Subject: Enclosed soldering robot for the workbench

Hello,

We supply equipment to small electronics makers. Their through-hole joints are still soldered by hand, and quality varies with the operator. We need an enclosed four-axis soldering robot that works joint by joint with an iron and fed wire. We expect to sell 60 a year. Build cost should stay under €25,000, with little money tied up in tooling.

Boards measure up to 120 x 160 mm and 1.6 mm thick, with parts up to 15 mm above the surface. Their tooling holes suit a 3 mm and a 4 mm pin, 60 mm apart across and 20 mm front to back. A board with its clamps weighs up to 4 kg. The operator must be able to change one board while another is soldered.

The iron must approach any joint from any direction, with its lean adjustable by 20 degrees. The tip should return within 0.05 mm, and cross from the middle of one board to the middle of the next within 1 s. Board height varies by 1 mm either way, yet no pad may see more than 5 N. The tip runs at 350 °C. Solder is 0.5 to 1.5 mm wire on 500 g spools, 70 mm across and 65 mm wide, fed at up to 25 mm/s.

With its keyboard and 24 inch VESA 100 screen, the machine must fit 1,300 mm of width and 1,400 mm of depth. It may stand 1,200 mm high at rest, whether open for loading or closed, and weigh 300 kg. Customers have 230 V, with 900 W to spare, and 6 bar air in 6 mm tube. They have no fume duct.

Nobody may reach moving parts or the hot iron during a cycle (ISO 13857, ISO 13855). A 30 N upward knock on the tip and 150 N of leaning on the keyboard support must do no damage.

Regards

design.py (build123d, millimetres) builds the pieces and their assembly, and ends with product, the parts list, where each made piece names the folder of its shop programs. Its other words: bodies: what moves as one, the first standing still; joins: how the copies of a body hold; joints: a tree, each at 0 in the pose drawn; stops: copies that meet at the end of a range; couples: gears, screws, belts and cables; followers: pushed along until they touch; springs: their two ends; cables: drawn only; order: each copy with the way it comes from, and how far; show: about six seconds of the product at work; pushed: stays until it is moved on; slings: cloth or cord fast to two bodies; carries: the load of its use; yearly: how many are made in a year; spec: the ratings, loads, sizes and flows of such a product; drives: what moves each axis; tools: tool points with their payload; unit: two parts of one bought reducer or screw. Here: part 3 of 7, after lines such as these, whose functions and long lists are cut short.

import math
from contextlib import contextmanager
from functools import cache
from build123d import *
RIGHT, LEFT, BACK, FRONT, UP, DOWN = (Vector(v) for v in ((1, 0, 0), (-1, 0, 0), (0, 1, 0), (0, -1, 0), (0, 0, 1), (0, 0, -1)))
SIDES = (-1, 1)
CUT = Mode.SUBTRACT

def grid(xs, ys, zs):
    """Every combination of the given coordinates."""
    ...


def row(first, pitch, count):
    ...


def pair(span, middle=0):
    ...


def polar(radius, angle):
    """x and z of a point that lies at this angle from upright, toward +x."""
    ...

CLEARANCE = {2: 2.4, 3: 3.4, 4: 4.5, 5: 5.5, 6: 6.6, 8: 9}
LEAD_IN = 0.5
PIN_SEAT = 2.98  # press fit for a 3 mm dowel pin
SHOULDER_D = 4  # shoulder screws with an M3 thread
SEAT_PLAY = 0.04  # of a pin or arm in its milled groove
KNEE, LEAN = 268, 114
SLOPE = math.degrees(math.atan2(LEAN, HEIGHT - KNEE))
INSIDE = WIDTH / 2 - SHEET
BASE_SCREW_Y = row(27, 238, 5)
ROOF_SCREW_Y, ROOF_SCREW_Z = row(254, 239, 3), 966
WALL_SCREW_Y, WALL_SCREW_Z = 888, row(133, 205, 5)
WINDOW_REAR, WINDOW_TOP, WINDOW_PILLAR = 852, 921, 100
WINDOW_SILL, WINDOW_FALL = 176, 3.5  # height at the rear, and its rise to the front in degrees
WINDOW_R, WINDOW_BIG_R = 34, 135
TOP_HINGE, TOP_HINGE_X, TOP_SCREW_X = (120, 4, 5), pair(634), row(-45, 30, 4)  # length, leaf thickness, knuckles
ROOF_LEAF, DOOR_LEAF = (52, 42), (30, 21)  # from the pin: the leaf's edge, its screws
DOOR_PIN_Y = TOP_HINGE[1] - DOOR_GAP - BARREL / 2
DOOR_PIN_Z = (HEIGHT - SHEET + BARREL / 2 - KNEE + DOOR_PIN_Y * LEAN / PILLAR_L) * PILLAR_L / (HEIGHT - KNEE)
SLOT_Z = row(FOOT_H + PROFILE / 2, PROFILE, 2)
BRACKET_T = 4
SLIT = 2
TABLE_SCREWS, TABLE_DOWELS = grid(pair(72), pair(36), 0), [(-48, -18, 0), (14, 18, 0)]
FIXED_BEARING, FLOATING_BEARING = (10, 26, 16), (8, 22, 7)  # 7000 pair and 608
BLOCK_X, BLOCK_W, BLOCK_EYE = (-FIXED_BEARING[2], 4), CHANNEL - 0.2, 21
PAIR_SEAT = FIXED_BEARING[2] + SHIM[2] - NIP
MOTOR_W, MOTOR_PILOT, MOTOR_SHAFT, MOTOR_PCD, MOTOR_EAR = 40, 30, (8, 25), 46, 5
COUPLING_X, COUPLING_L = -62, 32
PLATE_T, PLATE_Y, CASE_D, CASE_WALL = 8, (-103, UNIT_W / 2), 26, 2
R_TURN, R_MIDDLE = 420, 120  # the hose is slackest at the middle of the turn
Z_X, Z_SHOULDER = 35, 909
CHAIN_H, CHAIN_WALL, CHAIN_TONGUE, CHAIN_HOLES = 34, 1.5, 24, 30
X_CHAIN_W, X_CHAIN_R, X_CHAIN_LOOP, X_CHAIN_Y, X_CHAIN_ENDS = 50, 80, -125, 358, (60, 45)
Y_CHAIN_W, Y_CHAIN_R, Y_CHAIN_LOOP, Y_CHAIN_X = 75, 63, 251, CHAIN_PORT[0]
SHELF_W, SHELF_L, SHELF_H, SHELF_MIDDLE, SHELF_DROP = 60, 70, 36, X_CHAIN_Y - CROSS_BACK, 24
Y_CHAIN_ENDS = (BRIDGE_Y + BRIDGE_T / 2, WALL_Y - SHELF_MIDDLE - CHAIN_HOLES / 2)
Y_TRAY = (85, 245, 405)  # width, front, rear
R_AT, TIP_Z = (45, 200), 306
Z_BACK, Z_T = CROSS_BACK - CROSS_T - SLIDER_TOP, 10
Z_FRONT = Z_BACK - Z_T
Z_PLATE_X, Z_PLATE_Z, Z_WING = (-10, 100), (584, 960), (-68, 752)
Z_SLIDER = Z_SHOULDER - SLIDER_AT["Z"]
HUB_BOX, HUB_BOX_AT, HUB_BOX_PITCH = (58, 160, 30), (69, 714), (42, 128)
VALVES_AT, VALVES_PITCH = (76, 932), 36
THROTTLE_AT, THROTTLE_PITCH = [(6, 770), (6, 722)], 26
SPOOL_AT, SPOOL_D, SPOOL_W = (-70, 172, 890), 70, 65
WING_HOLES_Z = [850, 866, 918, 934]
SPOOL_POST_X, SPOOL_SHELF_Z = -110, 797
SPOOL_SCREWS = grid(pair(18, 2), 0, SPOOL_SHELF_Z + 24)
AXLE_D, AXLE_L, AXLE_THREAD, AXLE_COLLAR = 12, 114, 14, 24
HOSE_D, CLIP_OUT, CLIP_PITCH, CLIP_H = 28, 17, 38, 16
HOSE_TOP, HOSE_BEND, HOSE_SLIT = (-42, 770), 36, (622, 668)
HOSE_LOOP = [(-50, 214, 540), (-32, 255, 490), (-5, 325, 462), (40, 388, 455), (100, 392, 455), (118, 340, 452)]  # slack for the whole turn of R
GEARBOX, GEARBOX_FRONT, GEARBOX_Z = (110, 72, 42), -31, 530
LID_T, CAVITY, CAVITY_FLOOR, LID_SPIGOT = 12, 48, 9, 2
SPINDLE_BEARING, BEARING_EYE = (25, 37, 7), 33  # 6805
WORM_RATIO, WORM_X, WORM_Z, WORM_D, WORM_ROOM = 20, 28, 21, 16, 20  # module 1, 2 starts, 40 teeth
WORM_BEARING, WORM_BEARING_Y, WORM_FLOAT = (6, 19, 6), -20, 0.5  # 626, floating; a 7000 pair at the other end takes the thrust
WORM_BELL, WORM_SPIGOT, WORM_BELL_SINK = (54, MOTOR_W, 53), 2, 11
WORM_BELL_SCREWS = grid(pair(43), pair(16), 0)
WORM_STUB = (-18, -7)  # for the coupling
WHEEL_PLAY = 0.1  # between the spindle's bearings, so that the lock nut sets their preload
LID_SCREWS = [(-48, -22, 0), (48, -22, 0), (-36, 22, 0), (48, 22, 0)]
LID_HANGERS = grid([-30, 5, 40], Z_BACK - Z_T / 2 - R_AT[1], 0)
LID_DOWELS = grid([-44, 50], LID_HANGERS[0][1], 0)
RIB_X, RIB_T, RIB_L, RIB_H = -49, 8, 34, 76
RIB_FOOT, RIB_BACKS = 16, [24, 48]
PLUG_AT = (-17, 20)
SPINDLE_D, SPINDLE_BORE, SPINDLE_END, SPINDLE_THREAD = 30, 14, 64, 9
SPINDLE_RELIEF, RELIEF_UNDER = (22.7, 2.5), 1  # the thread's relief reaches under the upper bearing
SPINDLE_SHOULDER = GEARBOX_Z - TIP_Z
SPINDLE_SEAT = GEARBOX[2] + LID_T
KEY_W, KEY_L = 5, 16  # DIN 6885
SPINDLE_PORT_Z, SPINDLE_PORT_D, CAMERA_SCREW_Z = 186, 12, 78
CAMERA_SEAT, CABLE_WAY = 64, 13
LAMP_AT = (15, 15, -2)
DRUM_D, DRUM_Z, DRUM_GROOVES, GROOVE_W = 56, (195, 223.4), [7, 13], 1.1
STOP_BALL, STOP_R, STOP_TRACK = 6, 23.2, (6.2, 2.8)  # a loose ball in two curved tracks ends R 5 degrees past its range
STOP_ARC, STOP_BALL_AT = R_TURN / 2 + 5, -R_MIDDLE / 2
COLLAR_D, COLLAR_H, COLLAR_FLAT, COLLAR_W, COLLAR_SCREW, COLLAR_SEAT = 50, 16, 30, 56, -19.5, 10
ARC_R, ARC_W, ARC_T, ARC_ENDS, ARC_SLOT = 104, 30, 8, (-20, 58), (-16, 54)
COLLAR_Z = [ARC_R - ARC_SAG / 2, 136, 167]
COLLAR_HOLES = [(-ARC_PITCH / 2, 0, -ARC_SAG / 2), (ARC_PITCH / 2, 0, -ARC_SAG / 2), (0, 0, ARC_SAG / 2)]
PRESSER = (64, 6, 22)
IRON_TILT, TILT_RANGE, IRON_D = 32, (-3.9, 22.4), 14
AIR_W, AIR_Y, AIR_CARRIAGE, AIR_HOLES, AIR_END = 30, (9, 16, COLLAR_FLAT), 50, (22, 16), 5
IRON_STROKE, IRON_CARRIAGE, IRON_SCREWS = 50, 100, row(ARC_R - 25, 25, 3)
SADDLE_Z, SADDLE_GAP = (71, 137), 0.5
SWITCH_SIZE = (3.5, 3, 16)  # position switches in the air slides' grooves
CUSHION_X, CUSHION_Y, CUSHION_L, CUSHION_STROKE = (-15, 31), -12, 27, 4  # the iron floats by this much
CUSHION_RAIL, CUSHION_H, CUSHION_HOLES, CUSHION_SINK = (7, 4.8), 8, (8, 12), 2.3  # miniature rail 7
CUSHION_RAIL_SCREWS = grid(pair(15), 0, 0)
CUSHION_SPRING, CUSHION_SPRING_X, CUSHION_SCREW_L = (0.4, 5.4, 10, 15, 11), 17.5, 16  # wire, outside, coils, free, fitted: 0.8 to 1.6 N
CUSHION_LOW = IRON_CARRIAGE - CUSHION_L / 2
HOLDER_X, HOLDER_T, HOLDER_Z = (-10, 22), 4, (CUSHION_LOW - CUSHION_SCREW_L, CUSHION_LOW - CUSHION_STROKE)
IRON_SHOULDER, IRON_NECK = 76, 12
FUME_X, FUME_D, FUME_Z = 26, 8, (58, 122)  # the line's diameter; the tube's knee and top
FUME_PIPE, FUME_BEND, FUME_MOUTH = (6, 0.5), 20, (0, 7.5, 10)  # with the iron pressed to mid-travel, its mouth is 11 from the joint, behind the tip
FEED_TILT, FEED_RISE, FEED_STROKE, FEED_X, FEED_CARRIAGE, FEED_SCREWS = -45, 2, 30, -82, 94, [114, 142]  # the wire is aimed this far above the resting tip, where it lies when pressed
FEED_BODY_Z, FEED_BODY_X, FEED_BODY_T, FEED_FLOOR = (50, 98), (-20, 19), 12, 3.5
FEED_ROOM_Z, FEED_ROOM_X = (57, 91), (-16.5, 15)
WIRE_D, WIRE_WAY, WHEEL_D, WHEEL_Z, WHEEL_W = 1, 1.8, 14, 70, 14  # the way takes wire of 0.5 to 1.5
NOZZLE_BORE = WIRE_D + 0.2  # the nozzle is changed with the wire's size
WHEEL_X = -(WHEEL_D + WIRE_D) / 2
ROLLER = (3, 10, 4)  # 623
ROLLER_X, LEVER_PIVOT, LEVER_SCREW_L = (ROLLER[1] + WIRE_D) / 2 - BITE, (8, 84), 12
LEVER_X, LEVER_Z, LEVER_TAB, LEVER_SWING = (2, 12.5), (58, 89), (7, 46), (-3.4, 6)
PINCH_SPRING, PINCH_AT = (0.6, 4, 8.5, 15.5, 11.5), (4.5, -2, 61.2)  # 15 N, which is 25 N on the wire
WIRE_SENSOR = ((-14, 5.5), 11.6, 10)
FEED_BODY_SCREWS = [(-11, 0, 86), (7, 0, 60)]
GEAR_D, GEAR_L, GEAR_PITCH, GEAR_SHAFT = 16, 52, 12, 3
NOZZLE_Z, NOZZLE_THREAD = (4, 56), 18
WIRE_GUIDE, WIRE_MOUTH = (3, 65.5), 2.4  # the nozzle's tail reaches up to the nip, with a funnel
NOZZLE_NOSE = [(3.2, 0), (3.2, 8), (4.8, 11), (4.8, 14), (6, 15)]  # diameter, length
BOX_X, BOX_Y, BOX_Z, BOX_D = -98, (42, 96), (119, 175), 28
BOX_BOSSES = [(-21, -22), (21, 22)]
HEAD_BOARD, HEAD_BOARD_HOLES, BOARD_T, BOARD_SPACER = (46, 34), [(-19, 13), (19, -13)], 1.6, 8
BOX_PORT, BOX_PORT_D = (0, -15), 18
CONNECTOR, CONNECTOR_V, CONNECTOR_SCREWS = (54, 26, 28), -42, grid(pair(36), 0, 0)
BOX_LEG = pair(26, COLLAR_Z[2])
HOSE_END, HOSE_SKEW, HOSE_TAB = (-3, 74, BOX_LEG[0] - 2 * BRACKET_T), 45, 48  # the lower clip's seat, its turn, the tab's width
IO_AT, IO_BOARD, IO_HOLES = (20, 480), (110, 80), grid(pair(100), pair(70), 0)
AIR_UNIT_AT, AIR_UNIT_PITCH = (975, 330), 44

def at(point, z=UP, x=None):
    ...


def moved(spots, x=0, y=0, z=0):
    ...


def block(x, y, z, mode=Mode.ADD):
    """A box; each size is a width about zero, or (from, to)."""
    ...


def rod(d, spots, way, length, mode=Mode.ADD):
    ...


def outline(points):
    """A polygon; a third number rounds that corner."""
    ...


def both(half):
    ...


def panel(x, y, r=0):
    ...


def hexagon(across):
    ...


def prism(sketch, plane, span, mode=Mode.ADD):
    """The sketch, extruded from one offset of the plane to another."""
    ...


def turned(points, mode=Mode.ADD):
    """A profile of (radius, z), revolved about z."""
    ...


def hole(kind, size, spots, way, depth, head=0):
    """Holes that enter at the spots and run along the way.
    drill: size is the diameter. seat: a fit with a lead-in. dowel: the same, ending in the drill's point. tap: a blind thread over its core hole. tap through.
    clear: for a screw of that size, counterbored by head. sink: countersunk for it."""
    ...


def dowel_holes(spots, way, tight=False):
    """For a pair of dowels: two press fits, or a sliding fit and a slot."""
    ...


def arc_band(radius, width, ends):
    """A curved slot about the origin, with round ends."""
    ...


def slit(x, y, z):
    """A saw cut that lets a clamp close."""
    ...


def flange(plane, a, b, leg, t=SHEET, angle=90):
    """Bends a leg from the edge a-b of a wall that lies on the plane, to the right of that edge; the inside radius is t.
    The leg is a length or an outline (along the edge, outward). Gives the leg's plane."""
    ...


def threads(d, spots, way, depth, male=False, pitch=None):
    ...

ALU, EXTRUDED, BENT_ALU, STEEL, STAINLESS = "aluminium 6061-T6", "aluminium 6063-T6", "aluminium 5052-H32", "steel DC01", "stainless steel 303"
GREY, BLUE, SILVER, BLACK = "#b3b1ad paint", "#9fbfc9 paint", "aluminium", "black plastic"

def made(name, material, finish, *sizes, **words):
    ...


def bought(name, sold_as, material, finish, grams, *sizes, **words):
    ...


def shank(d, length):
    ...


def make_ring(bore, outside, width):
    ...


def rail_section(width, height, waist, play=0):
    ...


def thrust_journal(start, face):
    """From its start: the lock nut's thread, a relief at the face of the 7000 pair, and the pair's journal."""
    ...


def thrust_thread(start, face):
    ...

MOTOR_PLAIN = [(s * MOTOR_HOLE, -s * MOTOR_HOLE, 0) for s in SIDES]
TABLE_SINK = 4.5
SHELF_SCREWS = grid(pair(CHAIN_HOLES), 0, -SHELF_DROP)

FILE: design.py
@made("Y chain tray", BENT_ALU, SILVER)
def make_y_chain_tray():
    with BuildPart() as tray:
        prism(panel(Y_TRAY[0], Y_TRAY[1:], 3), Plane.XY, (0, BRACKET_T))
        rod(CLEARANCE[4], grid(pair(CHAIN_HOLES), Y_CHAIN_ENDS[0], 0), UP, BRACKET_T, CUT)
    return tray.part

@made("Chain shelf", BENT_ALU, SILVER)
def make_chain_shelf():
    """Its top lies on z = 0, its back on y = 0."""
    t, top = BRACKET_T, Plane.XY.offset(-BRACKET_T)
    with BuildPart() as shelf:
        prism(outline([(-SHELF_W / 2, 2 * t), (SHELF_W / 2, 2 * t), (SHELF_W / 2, SHELF_L, 3), (-SHELF_W / 2, SHELF_L, 3)]), top, (0, t))
        flange(top, (SHELF_W / 2, 2 * t), (-SHELF_W / 2, 2 * t), SHELF_H - 2 * t, t, -90)
        rod(CLEARANCE[4], SHELF_SCREWS, BACK, t, CUT)
        hole("tap through", 4, grid(pair(CHAIN_HOLES), pair(CHAIN_HOLES, SHELF_MIDDLE), 0), DOWN, t)
    return shelf.part


TONGUE_T, CHAIN_PIN = 3, 9
CHAIN = {"X": (X_CHAIN_W, X_CHAIN_R, [x - X_CHAIN_LOOP for x in X_CHAIN_ENDS]), "Y": (Y_CHAIN_W, Y_CHAIN_R, [y - Y_CHAIN_LOOP for y in Y_CHAIN_ENDS])}


@bought("X chain bracket", "end bracket for energy chain 34 x 50", "PA6", BLACK, 12, X_CHAIN_W)
@bought("Y chain bracket", "end bracket for energy chain 34 x 75", "PA6", BLACK, 15, Y_CHAIN_W)
def make_chain_bracket(width):
    """Its screws stand on x = 0; the chain leaves toward -x."""
    half = width / 2 - CHAIN_WALL
    with BuildPart() as bracket:
        block((-1.5 * CHAIN_TONGUE, CHAIN_TONGUE / 2), 2 * half, (0, TONGUE_T))
        for side in SIDES:
            block(pair(CHAIN_TONGUE, -CHAIN_TONGUE), (side * half, side * (half - 2)), (0, CHAIN_H))
            rod(CHAIN_PIN, [(-CHAIN_TONGUE, side * half, CHAIN_H / 2)], BACK * side, 0.7)
        hole("clear", 4, grid(0, pair(CHAIN_HOLES), 0), UP, TONGUE_T)
    return bracket.part


@bought("X chain", "energy chain 34 x 50, radius 80", "PA6", BLACK, 160, *CHAIN["X"], flexible=True)
@bought("Y chain", "energy chain 34 x 75, radius 63", "PA6", BLACK, 280, *CHAIN["Y"], flexible=True)
def make_chain(width, r, ends):
    """The loop's centre is the origin, and both runs point to +x. The links are drawn as one piece"""
    h, bend = CHAIN_H / 2, 5
    link = 2 * r * math.tan(math.pi / (2 * bend))
    runs = list(zip((-r, r), ends))

    def path(d):
        corners = [polar(-(r + d) / math.cos(math.pi / (2 * bend)), 180 * (k + 0.5) / bend) for k in range(bend)]
        return [(ends[0] - CHAIN_TONGUE / 2, -r - d), *corners, (ends[1] - CHAIN_TONGUE / 2, r + d)]

    links = [Location((x, 0, z)) for z, end in runs for x in row(0, link, int((end - 2 * CHAIN_TONGUE) // link) + 1)]
    links += [Location((0, 0, 0), (0, -180 * k / bend, 0)) * Location((0, 0, r)) for k in range(1, bend)]
    with BuildPart() as bars:
        for z in pair(CHAIN_H - CHAIN_WALL):
            block(0.45 * link, width - CHAIN_WALL, pair(CHAIN_WALL, z))
    with BuildPart() as seams:
        for side in SIDES:
            block(pair(1.2, -0.3 * link), pair(1.2, side * width / 2), CHAIN_H + 2)
            rod(11, [(-0.3 * link, side * width / 2, 0)], FRONT * side, 0.6)
    with BuildPart() as chain:
        for side in SIDES:
            prism(outline(path(h) + path(-h)[::-1]), Plane.XZ, (side * width / 2, side * (width / 2 - CHAIN_WALL)))
        with Locations(*links):
            add(bars.part)
            add(seams.part, mode=CUT)
        rod(CHAIN_PIN, [(end - CHAIN_TONGUE, -width / 2, z) for z, end in runs], BACK, width, CUT)
    return chain.part


# Z slide

HUB_SCREWS = grid(pair(HUB_BOX_PITCH[0]), pair(HUB_BOX_PITCH[1]), 0)
VALVES_SCREWS = grid(pair(VALVES_PITCH), -16, 0)
THROTTLE_SCREWS = grid(0, pair(THROTTLE_PITCH), 0)
CLIP_SCREWS = grid(pair(CLIP_PITCH), 0, 0)
Z_TABLE_SCREWS = [(Z_X + y, 0, Z_SLIDER + x) for x, y, _ in TABLE_SCREWS]
RIB_SCREWS = grid(R_AT[0] + RIB_X, 0, [Z_PLATE_Z[0] + z for z in RIB_BACKS])


def upright(spots, x, z):
    """The holes of a unit that stands on a wall facing -y."""
    return [(x + u, 0, z + v) for u, v, _ in spots]


@made("Z plate", ALU, SILVER)
def make_z_plate():
    """Its front lies on y = 0."""
    (left, right), (low, top), (wing, waist) = Z_PLATE_X, Z_PLATE_Z, Z_WING
    units = upright(HUB_SCREWS, *HUB_BOX_AT) + upright(VALVES_SCREWS, *VALVES_AT) + upright(CLIP_SCREWS, *HOSE_TOP) + SPOOL_SCREWS
    with BuildPart() as plate:
        prism(outline([(left, low), (right, low), (right, top, 4), (wing, top, 12), (wing, waist, 8), (left, waist, 8)]), Plane.XZ, (-Z_T, 0))
        hole("clear", 4, Z_TABLE_SCREWS, BACK, Z_T, head=TABLE_SINK)
        hole("tap through", 4, units, BACK, Z_T)
        hole("tap through", 3, [p for spot in THROTTLE_AT for p in upright(THROTTLE_SCREWS, *spot)], BACK, Z_T)
        hole("clear", 4, moved(RIB_SCREWS, y=Z_T), FRONT, Z_T, head=TABLE_SINK)
        hole("tap", 4, [(R_AT[0] + x, Z_T / 2, low) for x, _, _ in LID_HANGERS], UP, 12)
        hole("tap", 4, grid(wing, Z_T / 2, WING_HOLES_Z), RIGHT, 8)
        dowel_holes([(R_AT[0] + x, Z_T / 2, low) for x, _, _ in LID_DOWELS], UP, tight=True)
        dowel_holes([(Z_X + y, Z_T, Z_SLIDER - x) for x, y, _ in TABLE_DOWELS], FRONT)
    return plate.part


HUB_SOCKETS = grid(pair(26), row(-48, 32, 4), HUB_BOX[2])
HUB_EAR = 18


@bought("Junction box", "fieldbus I/O box with eight M12 sockets, one for RS-485, 24 V with a separate supply for its outputs", "PBT", BLACK, 260)
def make_junction_box():
    w, h, d = HUB_BOX
    with BuildPart() as box:
        prism(panel(w, h, 3), Plane.XY, (0, d))
        rod(15, HUB_SOCKETS, UP, 7)
        rod(9, moved(HUB_SOCKETS, z=7), DOWN, 3, CUT)
        hole("clear", 4, moved(HUB_SCREWS, z=d), DOWN, d, head=d - HUB_EAR)
    return box.part


@bought("Valve block", "manifold with a 3/2 and a 5/2 solenoid valve, spring return, M5, 24 V 1 W", "aluminium", "#cfcfcc plastic", 150)
def make_valve_block():
    with BuildPart() as valves:
        block(46, 46, (0, 10))
        for x in pair(13):
            block(pair(12, x), (-22, 26), (10, 28))
        rod(8, grid(pair(13), [-10, 4], 28), UP, 7)
        hole("clear", 4, VALVES_SCREWS, UP, 10)
    return valves.part


THROTTLE_T = 16


@bought("Flow control", "twin flow control valve for 4 mm tube", "aluminium", "nickel", 45)
def make_flow_control():
    with BuildPart() as valve:
        prism(panel(22, 36, 2), Plane.XY, (0, THROTTLE_T))
        rod(13, [(0, 0, THROTTLE_T)], UP, 9)
        rod(8, [(0, 0, THROTTLE_T)], UP, 18)
        rod(9, [(-17, 0, 9)], RIGHT, 34)
        hole("clear", 3, THROTTLE_SCREWS, UP, THROTTLE_T)
    return valve.part


@made("Spool bracket", BENT_ALU, SILVER)
def make_spool_bracket():
    """The Z plate's front lies on y = 0, the shelf's underside on z = 0."""
    t, y, z = BRACKET_T, SPOOL_AT[1] - Z_FRONT, SPOOL_AT[2] - SPOOL_SHELF_Z - 2 * BRACKET_T
    left, (x0, x1), front, rear = SPOOL_POST_X + 2 * t, pair(34, 2), y - 16, y + 4
    with BuildPart() as bracket:
        prism(outline([(left, front), (x1, front, 3), (x1, -2 * t), (x0, -2 * t), (x0, rear, 5), (left, rear)]), Plane.XY, (0, t))
        flange(Plane.XY, (left, front), (left, rear), [(0, 0), (20, 0), (20, z - 16, 4), (56, z - 16, 3), (56, z + 16, 3), (0, z + 16, 3)], t)
        flange(Plane.XY, (x0, -2 * t), (x1, -2 * t), 26, t)
        rod(CLEARANCE[8], [(SPOOL_POST_X, y, z + 2 * t)], RIGHT, t, CUT)
        rod(CLEARANCE[4], moved(SPOOL_SCREWS, z=-SPOOL_SHELF_Z), FRONT, t, CUT)
    return bracket.part


AXLE_STEP, AXLE_PLAY, AXLE_RELIEF = SPOOL_AT[0] - SPOOL_POST_X - BRACKET_T, 0.06, (6.2, 2.5)


@made("Spool axle", STAINLESS, "stainless steel", threads=threads(8, [(0, 0, -AXLE_THREAD)], UP, AXLE_THREAD - AXLE_RELIEF[1], True))
def make_spool_axle():
    """Its shoulder lies on z = 0. The spool slides off its free end."""
    r, big = AXLE_D / 2 - AXLE_PLAY / 2, AXLE_COLLAR / 2
    with BuildPart() as axle:
        turned([(0, -AXLE_THREAD), (3.2, -AXLE_THREAD), (4, 0.8 - AXLE_THREAD), (4, -AXLE_RELIEF[1]), (AXLE_RELIEF[0] / 2, -AXLE_RELIEF[1]), (AXLE_RELIEF[0] / 2, 0), (big - 0.5, 0), (big, 0.5), (big, AXLE_STEP - 0.5), (big - 0.5, AXLE_STEP),
                (r, AXLE_STEP), (r, AXLE_L - 1), (r - 1, AXLE_L), (0, AXLE_L)])
    return axle.part


SPOOL = "solder wire 1 mm on spool, 500 g"


@bought("Spool", SPOOL, "PP", "#6fb3ae plastic", 30)
def make_spool():
    r, flange_t = SPOOL_D / 2, 3
    with BuildPart() as spool:
        turned([(AXLE_D / 2 + 0.1, 0), (r, 0), (r, flange_t), (12, flange_t), (12, SPOOL_W - flange_t), (r, SPOOL_W - flange_t), (r, SPOOL_W), (AXLE_D / 2 + 0.1, SPOOL_W)])
    return spool.part


bought("Solder", SPOOL, "tin", "bright steel", 500, 24, 50, SPOOL_W - 6)(make_ring)
RING_W = 12


@made("Spool collar", STAINLESS, "stainless steel")
def make_spool_collar():
    with BuildPart() as collar:
        rod(AXLE_COLLAR, [(0, 0, 0)], UP, RING_W)
        chamfer(collar.edges().filter_by(GeomType.CIRCLE), LEAD_IN)
        rod(AXLE_D, [(0, 0, 0)], UP, RING_W, CUT)
        hole("tap through", 4, [(AXLE_COLLAR / 2, 0, RING_W / 2)], LEFT, (AXLE_COLLAR - AXLE_D) / 2 + 1)
    return collar.part


CLIP_EAR = 6


@bought("Hose clip", "clip for corrugated conduit 28", "PA6", BLACK, 12)
@bought("Loop clip", "clip for a cable bundle of 24", "PA6", BLACK, 12)
def make_hose_clip():
    """Its back lies on z = 0, the hose runs along y."""
    with BuildPart() as clip:
        block(CLIP_PITCH + 10, CLIP_H, (0, CLIP_EAR))
        rod(HOSE_D + 2, [(0, -CLIP_H / 2, CLIP_OUT)], BACK, CLIP_H)
        rod(HOSE_D - 4, [(0, -CLIP_H / 2, CLIP_OUT)], BACK, CLIP_H, CUT)
        block(16, CLIP_H, (CLIP_OUT, 3 * CLIP_OUT), CUT)
        hole("clear", 4, CLIP_SCREWS, UP, CLIP_EAR)
    return clip.part


HOSE_FROM = Vector(HOSE_TOP[0], Z_FRONT - CLIP_OUT, HOSE_TOP[1])
HOSE_TO = Vector(*R_AT, TIP_Z - CLIP_OUT) + Vector(HOSE_END)
HOSE_OUT = Vector(*polar(1, HOSE_SKEW))
HOSE_WAY = [HOSE_FROM + UP * 12, HOSE_FROM + DOWN * 30, *map(Vector, HOSE_LOOP), HOSE_TO + HOSE_OUT * 40, HOSE_TO - HOSE_OUT * 10]
LOW_CLIP = at(HOSE_END, DOWN, HOSE_OUT.cross(UP))


@bought("Hose", "corrugated conduit 28, soft, bend radius 35", "TPE", BLACK, 110, flexible=True)
def make_hose():
    """From its upper clip down, round a slack loop behind the head, and into the lower clip."""
    with BuildLine() as way:
        FilletPolyline(*[p - HOSE_FROM for p in HOSE_WAY], radius=HOSE_BEND)
    path = way.wire()
    mouth, count = Plane(path @ 0, z_dir=path % 0), int((path.length - 48) // 9) + 1
    with BuildPart() as hose:
        with BuildSketch(mouth):
            Circle(HOSE_D / 2 - 1.8)
        sweep(path=path)
        with Locations(*[at(path @ u, path % u) for u in row(26 / path.length, 9 / path.length, count)]):
            Cylinder(HOSE_D / 2 + 0.5, 5)
        with BuildSketch(mouth):
            Circle(HOSE_D / 2 - 3)
        sweep(path=path, mode=CUT)
        block((0, HOSE_D), 5, [z - HOSE_FROM.Z for z in HOSE_SLIT], CUT)  # the wire's guide tube enters here
    return hose.part


# Rotary unit

GEARBOX_REAR = GEARBOX_FRONT + GEARBOX[1]
WORM_FAR = GEARBOX_REAR - WORM_BEARING_Y


def stop_track(middle):
    """The stop ball's track, about this angle anticlockwise from +y."""
    return arc_band(STOP_R, STOP_TRACK[0], pair(STOP_ARC, -middle))


@made("Rotary housing", ALU, SILVER)
def make_rotary_housing():
    w, _, h = GEARBOX
    worm, plug = [(WORM_X, GEARBOX_REAR, WORM_Z)], [(-w / 2, *PLUG_AT)]
    with BuildPart() as housing:
        prism(panel(w, (GEARBOX_FRONT, GEARBOX_REAR), 1.5), Plane.XY, (0, h))
        hole("drill", BEARING_EYE, [(0, 0, 0)], UP, CAVITY_FLOOR)
        hole("seat", SPINDLE_BEARING[1], [(0, 0, 0)], UP, SPINDLE_BEARING[2])
        hole("seat", CAVITY, [(0, 0, h)], DOWN, h - CAVITY_FLOOR)
        hole("tap", 4, moved(LID_SCREWS, z=h), DOWN, 10)
        prism(stop_track(0), Plane.XY, (0, STOP_TRACK[1]), CUT)
        hole("drill", WORM_ROOM, worm, FRONT, WORM_FAR)
        hole("seat", WORM_BEARING[1], [(WORM_X, WORM_BEARING_Y, WORM_Z)], FRONT, WORM_BEARING[2] + WORM_FLOAT)
        hole("seat", FIXED_BEARING[1], worm, FRONT, WORM_SPIGOT + PAIR_SEAT)
        hole("tap", 4, [(WORM_X + u, GEARBOX_REAR, WORM_Z + v) for u, v, _ in WORM_BELL_SCREWS], FRONT, 10)
        hole("drill", 17, plug, RIGHT, 3)
        hole("tap through", 8, moved(plug, 3), RIGHT, 10)
        hole("drill", 6.8, moved(plug, 3), RIGHT, 42)
    return housing.part


@made("Worm bell", ALU, SILVER)
def make_worm_bell():
    """Its spigot clamps the worm's thrust bearings."""
    w, h, length = WORM_BELL
    with BuildPart() as bell:
        prism(panel(w, h, 1.5), Plane.XY, (-length, 0))
        rod(FIXED_BEARING[1] - 0.03, [(0, 0, 0)], UP, WORM_SPIGOT)
        hole("drill", BLOCK_EYE + 1, [(0, 0, -length)], UP, length + WORM_SPIGOT)
        hole("seat", MOTOR_PILOT, [(0, 0, -length)], UP, 3)
        hole("tap", 4, moved(MOTOR_PLAIN, z=-length), UP, 8)
        hole("clear", 4, moved(WORM_BELL_SCREWS, z=-length), UP, length, head=WORM_BELL_SINK)
        hole("drill", 6, [(6, -h / 2, WORM_STUB[1] - COUPLING_L + 5)], BACK, 14)  # for the coupling's key
    return bell.part


@bought("Grease plug", "screw plug M8 with hexagon socket and seal", "steel", "zinc steel", 6, threads=threads(8, [(0, 0, 0)], DOWN, 8, True))
def make_grease_plug():
    with BuildPart() as plug:
        turned([(0, 3), (6.5, 3), (7, 2.5), (7, 0), (4, 0), *shank(8, 8)])
        prism(hexagon(5), Plane.XY, (-1, 3), CUT)
    return plug.part


RIB_SPOT = [(RIB_X, Z_FRONT - R_AT[1] - RIB_FOOT, 0)]


@made("Rotary lid", ALU, SILVER)
def make_rotary_lid():
    with BuildPart() as lid:
        prism(panel(GEARBOX[0], (GEARBOX_FRONT + 2, GEARBOX_REAR + 0.8), 1.5), Plane.XY, (0, LID_T))
        rod(CAVITY - 0.04, [(0, 0, 0)], DOWN, LID_SPIGOT)
        hole("drill", BEARING_EYE, [(0, 0, LID_T)], DOWN, LID_T + LID_SPIGOT)
        hole("seat", SPINDLE_BEARING[1], [(0, 0, LID_T)], DOWN, SPINDLE_BEARING[2])
        hole("clear", 4, moved(LID_SCREWS, z=LID_T), DOWN, LID_T, head=TABLE_SINK)
        hole("clear", 4, LID_HANGERS + RIB_SPOT, UP, LID_T, head=TABLE_SINK)
        dowel_holes(moved(LID_DOWELS, z=LID_T), DOWN)
    return lid.part


@made("Rotary gusset", ALU, SILVER)
def make_rotary_gusset():
    with BuildPart() as gusset:
        prism(outline([(0, 0), (0, RIB_H), (-4, RIB_H), (-RIB_L, 4), (-RIB_L, 0)]), Plane.YZ, RIB_T)
        hole("tap", 4, [(0, -RIB_FOOT, 0)], UP, 10)
        hole("tap", 4, grid(0, 0, RIB_BACKS), FRONT, 8)
    return gusset.part


WORM_SET = f"worm reducer set {WORM_RATIO}:1, module 1, low backlash, 8 N m"
JOURNAL = SPINDLE_BEARING[0] / 2


@bought("Worm wheel", WORM_SET, "bronze", "bronze", 150)
def make_worm_wheel():
    low, top, rim = SPINDLE_BEARING[2], SPINDLE_SEAT - SPINDLE_BEARING[2] - WHEEL_PLAY, WORM_X - WORM_D / 2 - 0.2
    with BuildPart() as wheel:
        turned([(JOURNAL, low), (14.4, low), (14.4, low + 3), (16, low + 3), (16, WORM_Z - 5), (rim, WORM_Z - 5), (rim, WORM_Z + 5), (16, WORM_Z + 5), (16, top - 3), (14.4, top - 3), (14.4, top), (JOURNAL, top)])
        block((0, JOURNAL + 2.4), KEY_W, (low, WORM_Z + KEY_L / 2 + 1), CUT)
    return wheel.part


@bought("Worm", WORM_SET, "case-hardened steel", "ground steel", 70, threads=thrust_thread(WORM_STUB[1], WORM_SPIGOT))
def make_worm():
    """Along z from the housing's rear face; the floating bearing's seat is k5."""
    r, seat, end, (near, far) = WORM_D / 2, WORM_BEARING[0] / 2 + 0.003, WORM_FAR + WORM_BEARING[2], pair(22, GEARBOX_REAR)
    with BuildPart() as worm:
        turned([(0, WORM_STUB[0]), (3.5, WORM_STUB[0]), (4, WORM_STUB[0] + LEAD_IN), *thrust_journal(WORM_STUB[1], WORM_SPIGOT), (6.5, WORM_SPIGOT + FIXED_BEARING[2]),
                (6.5, near), (r, near), (r, far), (4.5, far), (4.5, WORM_FAR), (seat, WORM_FAR), (seat, end - LEAD_IN), (2.5, end), (0, end)])
    return worm.part


@bought("Spindle key", f"parallel key DIN 6885 A, {KEY_W} x {KEY_W} x {KEY_L}", "steel C45", "bright steel", 3)
def make_spindle_key():
    with BuildPart() as key:
        with BuildSketch(Plane.YZ):
            SlotOverall(KEY_L, KEY_W, rotation=90)
        extrude(amount=KEY_W)
    return key.part


@bought("Spindle lock nut", "precision lock nut M25 x 1.5", "steel", "bright steel", 32, threads=threads(25, [(0, 0, 0)], UP, 7, pitch=1.5))
def make_spindle_lock_nut():
    with BuildPart() as nut:
        turned([(JOURNAL, 0), (14.4, 0), (14.4, 0.6), (19, 1.5), (19, 7), (JOURNAL, 7)])
        with PolarLocations(19, 4):
            Box(4, 5, 20, mode=CUT)
    return nut.part


SPINDLE_NUT = SPINDLE_SHOULDER + SPINDLE_SEAT
SPINDLE_TOP = SPINDLE_NUT + SPINDLE_THREAD
RELIEF_Z = (SPINDLE_NUT - RELIEF_UNDER, SPINDLE_NUT - RELIEF_UNDER + SPINDLE_RELIEF[1])
KEY_FLOOR, KEY_Z = JOURNAL - 2.8, SPINDLE_SHOULDER + WORM_Z


@made("Spindle", STAINLESS, "stainless steel", threads=threads(25, [(0, 0, RELIEF_Z[1])], UP, SPINDLE_TOP - RELIEF_Z[1], True, 1.5))
def make_spindle():
    r, bore, neck = SPINDLE_D / 2 - 0.01, SPINDLE_BORE / 2, SPINDLE_RELIEF[0] / 2
    with BuildPart() as spindle:
        turned([(bore, SPINDLE_END), (r - 0.5, SPINDLE_END), (r, SPINDLE_END + 0.5), (r, SPINDLE_SHOULDER - 0.6), (r - 0.6, SPINDLE_SHOULDER), (JOURNAL, SPINDLE_SHOULDER),
                (JOURNAL, RELIEF_Z[0]), (neck, RELIEF_Z[0]), (neck, RELIEF_Z[1]), (JOURNAL, RELIEF_Z[1]),
                (JOURNAL, SPINDLE_TOP - 1), (JOURNAL - 1, SPINDLE_TOP), (CABLE_WAY / 2, SPINDLE_TOP), (CABLE_WAY / 2, SPINDLE_END + CAMERA_SEAT), (bore, SPINDLE_END + CAMERA_SEAT)])
        with BuildSketch(Plane.YZ.offset(KEY_FLOOR)):
            with Locations((0, KEY_Z)):
                SlotOverall(KEY_L, KEY_W, rotation=90)
        extrude(amount=KEY_W, mode=CUT)
        hole("drill", SPINDLE_PORT_D, [(0, -SPINDLE_D / 2, SPINDLE_PORT_Z)], BACK, SPINDLE_D / 2 - 3)
        hole("tap through", 4, [(0, -SPINDLE_D / 2, CAMERA_SCREW_Z)], BACK, SPINDLE_D / 2 - bore + 1)
    return spindle.part


DRUM_H = round(DRUM_Z[1] - DRUM_Z[0], 1)
DRUM_SCREW_Z = 20


@made("Spindle drum", ALU, "bright steel")
def make_spindle_drum():
    """Shields the lower bearing from fume, and carries the stop ball."""
    r, bore = DRUM_D / 2, SPINDLE_D / 2
    grooves = [p for z in DRUM_GROOVES for p in ((r, z), (r - 1, z), (r - 1, z + GROOVE_W), (r, z + GROOVE_W))]
    with BuildPart() as drum:
        turned([(bore, 0), (r - 1, 0), (r, 1), *grooves, (r, DRUM_H - 0.5), (r - 0.5, DRUM_H), (bore + LEAD_IN, DRUM_H), (bore, DRUM_H - LEAD_IN)])
        prism(stop_track(-R_MIDDLE), Plane.XY, (DRUM_H - STOP_TRACK[1], DRUM_H), CUT)
        hole("tap through", 5, [(0, r, DRUM_SCREW_Z)], FRONT, r - bore + 1)
    return drum.part


CAMERA = "pencil camera 14 mm with lens and LED lamp on a stalk, USB, 5 V"


@bought("Camera", CAMERA, "aluminium", "stainless steel", 55)
def make_camera():
    """Its flange bears on z = 0."""
    with BuildPart() as camera:
        turned([(0, 58), (6.5, 58), (SPINDLE_BORE / 2 - 0.02, 57.5), (SPINDLE_BORE / 2 - 0.02, 0), (16, 0), (16, -4), (8.5, -4), (8.5, -14), (7, -14), (7, -12), (0, -12)])
        lamp = Vector(LAMP_AT)
        aim = (DOWN * SPINDLE_END - lamp).normalized()
        rod(3, [lamp], UP * lamp.Z - lamp, 9)
        with Locations(lamp):
            Sphere(2.5)
        rod(3, [lamp], aim, 6)
        rod(7, [lamp + aim * 5], aim, 7)
    return camera.part


# Head

@made("Tool collar", ALU, SILVER)
def make_tool_collar():
    r = COLLAR_D / 2
    with BuildPart() as collar:
        with BuildSketch(Plane.XY.offset(-COLLAR_H / 2)) as shape:
            Circle(r)
            add(outline([(-r, 0), (r, 0), (COLLAR_W / 2, 16), (COLLAR_W / 2, COLLAR_FLAT, 2), (-COLLAR_W / 2, COLLAR_FLAT, 2), (-COLLAR_W / 2, 16)]))
            fillet([v for v in shape.vertices() if abs(v.Y) < 0.1], 10)
        extrude(amount=COLLAR_H)
        hole("seat", SPINDLE_D, [(0, 0, COLLAR_H / 2)], DOWN, COLLAR_H)
        hole("tap", 5, moved(COLLAR_HOLES, y=COLLAR_FLAT), FRONT, 12.5)
        hole("clear", 4, [(-r, COLLAR_SCREW, 0)], RIGHT, r, head=r - COLLAR_SEAT)
        hole("tap through", 4, [(0, COLLAR_SCREW, 0)], RIGHT, 18)
        slit(SLIT, (-r, 1 - SPINDLE_D / 2), COLLAR_H)
    return collar.part


@made("Curved arm", ALU, SILVER)
def make_curved_arm():
    with BuildPart() as arm:
        prism(arc_band(ARC_R, ARC_W, ARC_ENDS), Plane.XZ, (-ARC_T, 0))
        prism(arc_band(ARC_R, CLEARANCE[5], ARC_SLOT), Plane.XZ, (-ARC_T, 0), CUT)
    return arm.part


@made("Clamp plate", ALU, SILVER)
def make_clamp_plate():
    w, t, h = PRESSER
    with BuildPart() as plate:
        block(w, (0, t), h)
        hole("clear", 5, moved(COLLAR_HOLES, y=t), FRONT, t)
    return plate.part


SADDLE_Y = COLLAR_FLAT + ARC_T + PRESSER[1]


@made("Slide saddle", ALU, SILVER)
def make_slide_saddle():
    """Its groove rides on the curved arm; z runs along the iron from its tip."""
    with BuildPart() as saddle:
        block(AIR_W, (COLLAR_FLAT + SADDLE_GAP, SADDLE_Y), SADDLE_Z)
        prism(arc_band(ARC_R, ARC_W + SEAT_PLAY, (-30, 30)), Plane.XZ, (-COLLAR_FLAT - ARC_T, -COLLAR_FLAT), CUT)
        hole("clear", 4, grid(0, SADDLE_Y, IRON_SCREWS), FRONT, SADDLE_Y - COLLAR_FLAT - SADDLE_GAP)
    return saddle.part


AIR_TAPS = grid(pair(AIR_HOLES[0]), AIR_Y[0], pair(AIR_HOLES[1]))


def air_rail(play=0):
    y0, y1, _ = AIR_Y
    return outline(both([(4 + play, y1), (6 + play, y0 + 3 - play)]))


def make_air_slide(stroke, screws):
    """The carriage's middle lies on z = 0 when it is out; the piston and its magnetic coupling are inside."""
    y0, y1, y2 = AIR_Y
    low, high = -AIR_CARRIAGE / 2, AIR_CARRIAGE / 2 + stroke
    with BuildPart() as body:
        block(AIR_W, (y1, y2), (low - AIR_END, high + 2 * AIR_END))
        prism(air_rail(), Plane.XY, (low, high))
        block(AIR_W, (y0 + 1, y1), (low - AIR_END, low))
        block(AIR_W, (y0 + 1, y1), (high, high + 2 * AIR_END))
        for x in pair(AIR_W):
            block(pair(4, x), pair(3, y1 + 6), (low, high), CUT)  # for the position switches
        rod(8, grid(pair(16), y1 + 6, high + 2 * AIR_END), UP, 8)  # push-in fittings, M5
        rod(4, screws, FRONT, 9, CUT)
    return body.part


def make_air_carriage():
    y0, y1, _ = AIR_Y
    with BuildPart() as carriage:
        block(AIR_W, (y0, y1 - 0.05), AIR_CARRIAGE)
        prism(air_rail(0.05), Plane.XY, AIR_CARRIAGE, CUT)
        rod(3, AIR_TAPS, BACK, 5.5, CUT)
    return carriage.part


def make_slide_switch():
    """It lies in the groove on +x, with its lead toward +z."""
    w, h, length = SWITCH_SIZE
    with BuildPart() as switch:
        block((AIR_W / 2 - 2, AIR_W / 2 - 2 + w), h, length)
    return switch.part


AIR_SLIDES = {"Iron": f"guided air cylinder, bore 10, stroke {IRON_STROKE}, single-acting, 25 N at 5 bar over a return spring of 8 to 14 N, with two position switches",
              "Feeder": f"guided air cylinder, bore 8, stroke {FEED_STROKE}, 25 N at 5 bar, with two position switches"}
for tool, stroke, spots, grams in (("Iron", IRON_STROKE, [z - IRON_CARRIAGE for z in IRON_SCREWS], 160), ("Feeder", FEED_STROKE, [z - FEED_CARRIAGE for z in FEED_SCREWS], 125)):
    sold_as, spots = AIR_SLIDES[tool], grid(0, AIR_Y[2], spots)
    bought(f"{tool} slide", sold_as, "aluminium", SILVER, grams, stroke, spots, threads=threads(4, spots, FRONT, 9))(make_air_slide)
    bought(f"{tool} carriage", sold_as, "stainless steel", "stainless steel", 55, threads=threads(3, AIR_TAPS, BACK, 5.5))(make_air_carriage)
    bought(f"{tool} slide switch", sold_as, "PA6", BLACK, 0.3)(make_slide_switch)

CUSHION_BLOCK_SINK, CUSHION_FACE = 5, CUSHION_Y - CUSHION_H
CUSHION_TAPS = grid(pair(CUSHION_HOLES[0]), pair(CUSHION_HOLES[1]), CUSHION_H)
CUSHION_MIDDLE = IRON_CARRIAGE - CUSHION_STROKE / 2


@made("Cushion block", ALU, SILVER)
def make_cushion_block():
    """Rides on the air slide with the fume tube; the iron passes through it freely."""
    top = CUSHION_L / 2
    with BuildPart() as cushion:
        prism(panel(CUSHION_X, (CUSHION_Y, AIR_Y[0]), 1.5), Plane.XY, CUSHION_L)
        hole("drill", IRON_D + 1, [(0, 0, top)], DOWN, CUSHION_L)
        hole("seat", FUME_PIPE[0] + 0.03, [(FUME_X, 0, top)], DOWN, CUSHION_L)
        hole("tap", 3, [(CUSHION_SPRING_X, 0, -top)], UP, 7)
        hole("clear", 3, moved(AIR_TAPS, y=CUSHION_Y - AIR_Y[0]), BACK, AIR_Y[0] - CUSHION_Y, head=CUSHION_BLOCK_SINK)
        hole("tap through", 2, [(0, CUSHION_Y, z) for z, _, _ in CUSHION_RAIL_SCREWS], BACK, 5)
        hole("tap through", 4, [(FUME_X, CUSHION_Y, 0)], BACK, -CUSHION_Y - 2.5)
    return cushion.part


CUSHION = f"profile rail and carriage miniature 7, standard, {CUSHION_L} long, 0.98 kN"


@bought("Cushion rail", CUSHION, "bearing steel", "ground steel", 6)
def make_cushion_rail():
    with BuildPart() as rail:
        prism(rail_section(*CUSHION_RAIL, 5.8), Plane.YZ, CUSHION_L)
        hole("clear", 2, moved(CUSHION_RAIL_SCREWS, z=CUSHION_RAIL[1]), DOWN, CUSHION_RAIL[1], head=CUSHION_SINK)
    return rail.part


@bought("Cushion carriage", CUSHION, "bearing steel", "ground steel", 10, threads=threads(2, CUSHION_TAPS, DOWN, 2.5))
def make_cushion_carriage():
    with BuildPart() as carriage:
        block(13.5, 17, (1.5, CUSHION_H))
        block(22.5, 16.5, (1.5, CUSHION_H - 0.4))
        prism(rail_section(*CUSHION_RAIL, 5.8, 0.05), Plane.YZ, 24, CUT)
        rod(2, CUSHION_TAPS, DOWN, 2.5, CUT)
    return carriage.part


HOLDER_FRONT, HOLDER_SCREW_Z = CUSHION_FACE - HOLDER_T, (IRON_SHOULDER + HOLDER_Z[1]) / 2

HOLDER_SCREWS = [(y, HOLDER_FRONT, CUSHION_MIDDLE + x) for x, y, _ in CUSHION_TAPS]
CUSHION_SEAT = (CUSHION_SPRING_X, 0, CUSHION_LOW - CUSHION_SPRING[4])


@made("Iron holder", ALU, SILVER)
def make_iron_holder():
    """Floats on the cushion's carriage; z runs from the tip. A step in the bore sets the iron's depth."""
    low, top = HOLDER_Z
    with BuildPart() as holder:
        prism(panel(HOLDER_X, (HOLDER_FRONT, AIR_Y[0] - 0.3), 1.5), Plane.XY, (low, CUSHION_MIDDLE + CUSHION_HOLES[0]))
        block(HOLDER_X, (CUSHION_FACE, AIR_Y[0]), (top, IRON_END), CUT)
        hole("drill", IRON_NECK + 0.4, [(0, 0, low)], UP, top - low + 1)
        hole("seat", IRON_D, [(0, 0, top)], DOWN, top - IRON_SHOULDER)
        hole("drill", SHOULDER_D + 0.3, [(CUSHION_SPRING_X, 0, low)], UP, top - low + 1)
        hole("drill", CUSHION_SPRING[1] + 0.6, [(CUSHION_SPRING_X, 0, top)], DOWN, top - CUSHION_SEAT[2])
        hole("clear", 2, HOLDER_SCREWS, BACK, HOLDER_T)
        hole("tap through", 4, [(0, HOLDER_FRONT, HOLDER_SCREW_Z)], BACK, -HOLDER_FRONT - 6)
    return holder.part


IRON = "robot soldering iron 24 V 150 W with temperature sensor, 150 to 450 C"
IRON_END, SLEEVE_Z, GRIP_Z = 172, (34, 66), 120


@bought("Iron", IRON, "stainless steel", "stainless steel", 55)
def make_iron():
    r, neck = IRON_D / 2 - 0.02, IRON_NECK / 2
    with BuildPart() as iron:
        turned([(0, SLEEVE_Z[0]), (4.5, SLEEVE_Z[0]), (4.5, SLEEVE_Z[1]), (neck, SLEEVE_Z[1]), (neck, 69), (5, 69), (5, 72), (neck, 72), (neck, IRON_SHOULDER),
                (r - 0.2, IRON_SHOULDER), (r, IRON_SHOULDER + 0.2), (r, GRIP_Z), (0, GRIP_Z)])
    return iron.part


@bought("Iron grip", IRON, "PPS", BLACK, 15)
def make_iron_grip():
    r = IRON_D / 2 - 0.02
    with BuildPart() as grip:
        turned([(0, GRIP_Z), (r, GRIP_Z), (r, IRON_END - 12), (4, IRON_END), (0, IRON_END)])
    return grip.part


@bought("Iron tip", IRON, "plated copper", "bright steel", 7)
def make_iron_tip():
    with BuildPart() as tip:
        turned([(0, 0), (0.5, 0), (2.8, 10), (2.8, SLEEVE_Z[0]), (0, SLEEVE_Z[0])])
    return tip.part


FUME_WAY = [Vector(FUME_X, 0, FUME_Z[1]), Vector(FUME_X, 0, FUME_Z[0]), Vector(FUME_MOUTH)]


@made("Fume tube", "stainless steel 304", "stainless steel")
def make_fume_tube():
    """Down beside the iron, and bent toward the joint; its line is pushed over the top."""
    d, wall = FUME_PIPE
    with BuildLine() as way:
        FilletPolyline(*FUME_WAY, radius=FUME_BEND)
    with BuildPart() as tube:
        with BuildSketch(Plane(FUME_WAY[0], z_dir=DOWN)):
            Circle(d / 2)
            Circle(d / 2 - wall, mode=CUT)
        sweep(path=way.wire())
    return tube.part


@made("Feeder arm", ALU, SILVER)
def make_feeder_arm():
    (x0, x1), (z0, z1), low, end = pair(AIR_W, FEED_X), pair(COLLAR_H, COLLAR_Z[1]), FEED_SCREWS[0] - 10, COLLAR_W / 2 + 2
    with BuildPart() as arm:
        prism(outline([(end, z0, 2), (end, z1, 2), (x1, z1, 5.5), (x1, z1 + 8, 2), (x0, z1 + 8, 2), (x0, low, 2), (x1, low, 2), (x1, z0, 5.5)]), Plane.XZ, (-ARC_T, 0))
        hole("clear", 5, moved(COLLAR_HOLES[:2], y=ARC_T, z=COLLAR_Z[1]), FRONT, ARC_T)
        hole("clear", 4, grid(FEED_X, ARC_T, FEED_SCREWS), FRONT, ARC_T)
    return arm.part


FEED_FRAME = Location((0, 0, FEED_RISE), (0, FEED_TILT, 0))
FEED_BACK = FEED_BODY_T / 2


def slanted(x, z):
    """A point of the feeder, in the head's x and z."""
    p = (FEED_FRAME * Location((x, 0, z))).position
    return p.X, p.Z


@made("Feeder plate", ALU, SILVER)
def make_feeder_plate():
    (x0, x1), top = pair(AIR_W + 2, FEED_X), FEED_CARRIAGE + 16
    (u0, u1), (s0, s1) = FEED_BODY_X, FEED_BODY_Z
    corners = [(x0, top), (x1, top), slanted(u1, s1 - 14), slanted(u1, s0 + 2), slanted(u0, s0 + 2), (x0, slanted(u0, s0 + 2)[1] + slanted(u0, s0 + 2)[0] - x0)]
    with BuildPart() as plate:
        prism(outline([(*p, 3) for p in corners]), Plane.XZ, (-AIR_Y[0], -FEED_BACK))
        rod(GEAR_D + 1, [(slanted(WHEEL_X, WHEEL_Z)[0], FEED_BACK, slanted(WHEEL_X, WHEEL_Z)[1])], BACK, AIR_Y[0] - FEED_BACK, CUT)
        hole("clear", 3, moved(AIR_TAPS, FEED_X, z=FEED_CARRIAGE), FRONT, AIR_Y[0] - FEED_BACK)
        hole("sink", 3, [(slanted(x, z)[0], AIR_Y[0], slanted(x, z)[1]) for x, _, z in FEED_BODY_SCREWS], FRONT, AIR_Y[0] - FEED_BACK)
    return plate.part


ROOM_Y = FEED_BACK - FEED_FLOOR
GEAR_SCREWS = grid(WHEEL_X, ROOM_Y, pair(GEAR_PITCH, WHEEL_Z))


@made("Feeder body", ALU, "#8f8f92 paint", threads=threads(5, [(0, 0, FEED_BODY_Z[0])], UP, FEED_ROOM_Z[0] - FEED_BODY_Z[0]))
def make_feeder_body():
    """z runs along the wire from the tip; it is open toward -y."""
    (x0, x1), (z0, z1) = FEED_BODY_X, FEED_BODY_Z
    with BuildPart() as body:
        prism(outline([(x0 + 6, z0), (x1 - 6, z0), (x1, z0 + 6), (x1, z1, 2), (x0, z1, 2), (x0, z0 + 6)]), Plane.XZ, FEED_BODY_T)
        prism(panel(FEED_ROOM_X, FEED_ROOM_Z, 4), Plane.XZ, (-ROOM_Y, FEED_BACK), CUT)
        hole("drill", 5, [(WHEEL_X, ROOM_Y, WHEEL_Z)], BACK, FEED_FLOOR)
        hole("sink", 2, GEAR_SCREWS, BACK, FEED_FLOOR)
        hole("tap through", 3, [(LEVER_PIVOT[0], ROOM_Y, LEVER_PIVOT[1])], BACK, FEED_FLOOR)
        hole("tap through", 3, moved(FEED_BODY_SCREWS, y=ROOM_Y), BACK, FEED_FLOOR)
        hole("tap through", 5, [(0, 0, z0)], UP, FEED_ROOM_Z[0] - z0)
        hole("tap through", 5, [(0, 0, z1)], DOWN, z1 - FEED_ROOM_Z[1])
        hole("tap through", 5, [(x1, *PINCH_AT[1:])], LEFT, x1 - FEED_ROOM_X[1] + 1)
    return body.part


GEAR_MOTOR = "planetary gear motor 16 mm with encoder, 24 V 2 W, 50 rpm, 0.2 N m"
GEAR_TAPS = grid(0, pair(GEAR_PITCH), 0)


@bought("Feed motor", GEAR_MOTOR, "steel", "black paint", 48, threads=threads(2, GEAR_TAPS, DOWN, 4))
def make_feed_motor():
    with BuildPart() as motor:
        turned([(0, -GEAR_L), (7, -GEAR_L), (8, 1 - GEAR_L), (8, -21), (7.6, -21), (7.6, -20), (8, -20), (8, 0), (2.48, 0), (2.48, 1.5), (GEAR_SHAFT / 2 + 0.02, 1.5), (GEAR_SHAFT / 2 + 0.02, -10), (0, -10)])
        rod(2, GEAR_TAPS, DOWN, 4, CUT)
    return motor.part


@bought("Feed motor shaft", GEAR_MOTOR, "steel", "ground steel", 2)
def make_feed_motor_shaft():
    with BuildPart() as shaft:
        rod(GEAR_SHAFT - 0.01, [(0, 0, -9.9)], UP, 27)
        block((1, 2), 4, (8, 18), CUT)
    return shaft.part


WHEEL_HUB, WHEEL_RIM, WHEEL_SCREW = 10, 4.5, 11


@made("Feed wheel", "tool steel O1", "blackened steel")
def make_feed_wheel():
    """A knurled rim, and a hub with a set screw."""
    with BuildPart() as wheel:
        turned([(GEAR_SHAFT / 2, 0), (WHEEL_D / 2 - 0.3, 0), (WHEEL_D / 2, 0.3), (WHEEL_D / 2, WHEEL_RIM), (WHEEL_HUB / 2, WHEEL_RIM, 0.5), (WHEEL_HUB / 2, WHEEL_W), (GEAR_SHAFT / 2, WHEEL_W)])
        hole("tap through", 3, [(WHEEL_HUB / 2, 0, WHEEL_SCREW)], LEFT, WHEEL_HUB / 2 - 1)
    return wheel.part


LEVER_Y = (ROOM_Y - LEVER_SCREW_L + 0.05, -ROLLER[2] / 2 - 0.5, ROOM_Y - 0.05)  # front, bridge, back


@made("Pinch lever", ALU, SILVER)
def make_pinch_lever():
    """The roller runs under its bridge. A spring under the pressure screw presses it on the wire; a thumb on the tab opens the nip."""
    (x, z), (x0, x1), (z0, z1), (tab_x, tab_z), (front, bridge, back) = LEVER_PIVOT, LEVER_X, LEVER_Z, LEVER_TAB, LEVER_Y
    head, over = [(x1, z1, 2.5), (x0, z1, 2.5), (x0, z0, 1)], FEED_BACK + 0.3
    with BuildPart() as lever:
        prism(outline(head + [(x1, z0, 2.5)]), Plane.XZ, (-back, over))
        prism(outline(head + [(tab_x, z0, 3.2), (tab_x, tab_z, 2.5), (x1, tab_z, 2.5)]), Plane.XZ, (over, -front))
        block(LEVER_X, (bridge, back), pair(ROLLER[1] + 1.4, WHEEL_Z), CUT)
        block((x0, WIRE_GUIDE[0] / 2 + 1.8), (bridge, back), (z0, WHEEL_Z), CUT)  # clears the nozzle's tail
        hole("seat", SHOULDER_D + 0.03, [(x, front, z)], BACK, back - front)
        hole("seat", PIN_SEAT, [(ROLLER_X, front, WHEEL_Z)], BACK, bridge - front)
        hole("drill", PINCH_SPRING[1] + 0.2, [(x1, *PINCH_AT[1:])], LEFT, x1 - PINCH_AT[0])
    return lever.part


FUNNEL = (WIRE_MOUTH - NOZZLE_BORE) / 2 / math.tan(math.radians(30))


@made("Wire nozzle", STAINLESS, "stainless steel", threads=threads(5, [(0, 0, NOZZLE_Z[1])], DOWN, NOZZLE_THREAD - 2, True))
def make_wire_nozzle():
    (tip, end), bore, (guide, top) = NOZZLE_Z, NOZZLE_BORE / 2, WIRE_GUIDE
    root = end - NOZZLE_THREAD
    with BuildPart() as nozzle:
        turned([(bore, tip), *[(d / 2, tip + z) for d, z in NOZZLE_NOSE], (3, root), (1.9, root), (1.9, root + 2), (2.5, root + 2), (2.5, end - 0.5), (2, end),
                (guide / 2, end), (guide / 2, top), (WIRE_MOUTH / 2, top), (bore, top - FUNNEL)])
    return nozzle.part


@bought("Wire sensor", "in-line solder wire monitor with measuring wheel and encoder, M5 ports, 5 V", "aluminium", "#8f8f92 paint", 9,
        threads=threads(5, [(0, 0, 0)], DOWN, 4, True) + threads(5, [(0, 0, WIRE_SENSOR[2])], DOWN, 5))
def make_wire_sensor():
    x, y, h = WIRE_SENSOR
    with BuildPart() as sensor:
        prism(panel(x, y, 1), Plane.XY, (0, h))
        rod(5, [(0, 0, 0)], DOWN, 4)
        rod(5, [(0, 0, h)], DOWN, 5, CUT)
        rod(WIRE_WAY, [(0, 0, h)], DOWN, h + 4, CUT)
    return sensor.part


@bought("Wire fitting", "push-in fitting M5 for 4 mm tube", "brass", "nickel", 3, threads=threads(5, [(0, 0, 0)], DOWN, 4, True))
def make_wire_fitting():
    with BuildPart() as fitting:
        prism(hexagon(8), Plane.XY, (0, 4))
        turned([(0, -4), (2.5, -4), (2.5, 0), (3.8, 0), (3.8, 13), (3, 13), (3, 14), (4, 14), (4, 15), (0, 15)])
        rod(WIRE_WAY, [(0, 0, -4)], UP, 19, CUT)
        rod(4, [(0, 0, 15)], DOWN, 11, CUT)
    return fitting.part


BOX_MIDDLE = Vector(BOX_X, sum(BOX_Y) / 2, sum(BOX_Z) / 2)
BOX_FRAME = at(BOX_MIDDLE, LEFT, FRONT)


def on_box(spots, depth=0):
    return [tuple((BOX_FRAME * Location((u, v, depth))).position) for u, v in spots]


@made("Box bracket", BENT_ALU, SILVER)
def make_box_bracket():
    """A leg from the top collar, bent into the back of the feeder's box and into a tab for the hose."""
    t, (z0, z1), wall = BRACKET_T, BOX_LEG, Plane.XZ.offset(-COLLAR_FLAT - BRACKET_T)
    bend, start = BOX_X + 2 * t, COLLAR_FLAT + 2 * t
    near, far, low = BOX_Y[0] - start + 1, BOX_Y[1] - start, BOX_Z[0] - CONNECTOR[1] - z0
    (x0, x1), tab = pair(HOSE_TAB, HOSE_END[0]), HOSE_END[1] + HOSE_TAB / 2 - start
    with BuildPart() as bracket:
        prism(outline([(bend, z0), (COLLAR_W / 2 + 2, z0, 2), (COLLAR_W / 2 + 2, z1, 2), (bend, z1)]), wall, (0, t))
        flange(wall, (bend, z0), (bend, z1), [(0, 0), (z1 - z0, 0), (z1 - z0, far, 6), (low, far, 6), (low, near, 6), (0, near)], t, -90)
        flange(wall, (x1, z0), (x0, z0), [(0, 0), (HOSE_TAB, 0), (HOSE_TAB, tab, 4), (0, tab, 4)], t, -90)
        rod(CLEARANCE[5], moved(COLLAR_HOLES[:2], y=COLLAR_FLAT, z=COLLAR_Z[2]), BACK, t, CUT)
        rod(CLEARANCE[3], on_box(BOX_BOSSES + [(u, CONNECTOR_V) for u, _, _ in CONNECTOR_SCREWS]), RIGHT, t, CUT)
        rod(BOX_PORT_D, on_box([BOX_PORT]), RIGHT, t, CUT)
        hole("tap through", 3, on_box(HEAD_BOARD_HOLES), RIGHT, t)
        hole("tap through", 4, [(LOW_CLIP * Location(p)).position for p in CLIP_SCREWS], UP, t)
    return bracket.part


@made("Box cover", "PA12", "#86aab0 paint")
def make_box_cover():
    w, h = BOX_Y[1] - BOX_Y[0], BOX_Z[1] - BOX_Z[0]
    with BuildPart() as cover:
        prism(panel(w, h, 6), Plane.XY, (0, BOX_D))
        fillet(cover.faces().sort_by(Axis.Z)[-1].edges(), 4)
        prism(panel(w - 2 * CASE_WALL, h - 2 * CASE_WALL, 4), Plane.XY, (0, BOX_D - CASE_WALL - 1), CUT)
        rod(8.6, [(*p, 0) for p in BOX_BOSSES], UP, BOX_D - CASE_WALL)
        rod(2.3, [(*p, 0) for p in BOX_BOSSES], UP, 12, CUT)
    return cover.part


@bought("Head connector", "keyed plug and socket for the iron, 5 poles, 24 V 8 A, in a metal housing", "aluminium", "#8f8f92 paint", 60, threads=threads(3, CONNECTOR_SCREWS, UP, 7))
def make_head_connector():
    w, h, d = CONNECTOR
    with BuildPart() as connector:
        prism(panel(w, h, 2), Plane.XY, (0, d))
        rod(14, [(-w / 2 - 8, 0, d / 2)], RIGHT, w + 16)
        rod(3, CONNECTOR_SCREWS, UP, 7, CUT)
    return connector.part


@made("Feeder board", "FR4", "green", HEAD_BOARD, [(*p, 0) for p in HEAD_BOARD_HOLES])
@made("Interface board", "FR4", "green", IO_BOARD, IO_HOLES)
def make_board(size, holes):
    with BuildPart() as board:
        block(*size, (0, BOARD_T))
        rod(3.2, holes, UP, BOARD_T, CUT)
    return board.part


# Enclosure

TAN = math.tan(math.radians(SLOPE))


def pillar_y(z):
    return max(z - KNEE, 0) * TAN


def window(inset):
    """The window's outline in y and z, this far inside the rubber's outer edge."""
    rise = math.tan(math.radians(WINDOW_FALL))
    front = lambda z: (z - KNEE) * TAN + WINDOW_PILLAR
    sill = (WINDOW_SILL + (WINDOW_REAR - front(0)) * rise) / (1 + TAN * rise)
    edge = outline([(front(sill), sill, WINDOW_BIG_R), (WINDOW_REAR, WINDOW_SILL, WINDOW_R), (WINDOW_REAR, WINDOW_TOP, WINDOW_R), (front(WINDOW_TOP), WINDOW_TOP, WINDOW_R)])
    with BuildSketch() as inner:
        add(edge)
        if inset:
            offset(amount=-inset)
    return inner.sketch


SIDE_SCREWS = grid(0, BASE_SCREW_Y, SLOT_Z) + grid(0, ROOF_SCREW_Y, ROOF_SCREW_Z) + grid(0, WALL_SCREW_Y, WALL_SCREW_Z)
AIR_UNIT_SCREWS = grid(pair(AIR_UNIT_PITCH), 0, 0)
AIR_UNIT_NUTS = [(INSIDE, AIR_UNIT_AT[0] + u, AIR_UNIT_AT[1]) for u, _, _ in AIR_UNIT_SCREWS]
PILLAR_FACE = Vector(0, -1, TAN).normalized()
PILLAR = Location((0, 0, KNEE), (-SLOPE, 0, 0))
DOOR_PIN = (PILLAR * Location((0, DOOR_PIN_Y, DOOR_PIN_Z))).position
ROOF_HINGE_SCREWS = [p for x in TOP_HINGE_X for p in moved(grid(TOP_SCREW_X, ROOF_LEAF[1], 0), x, DOOR_PIN.Y)]
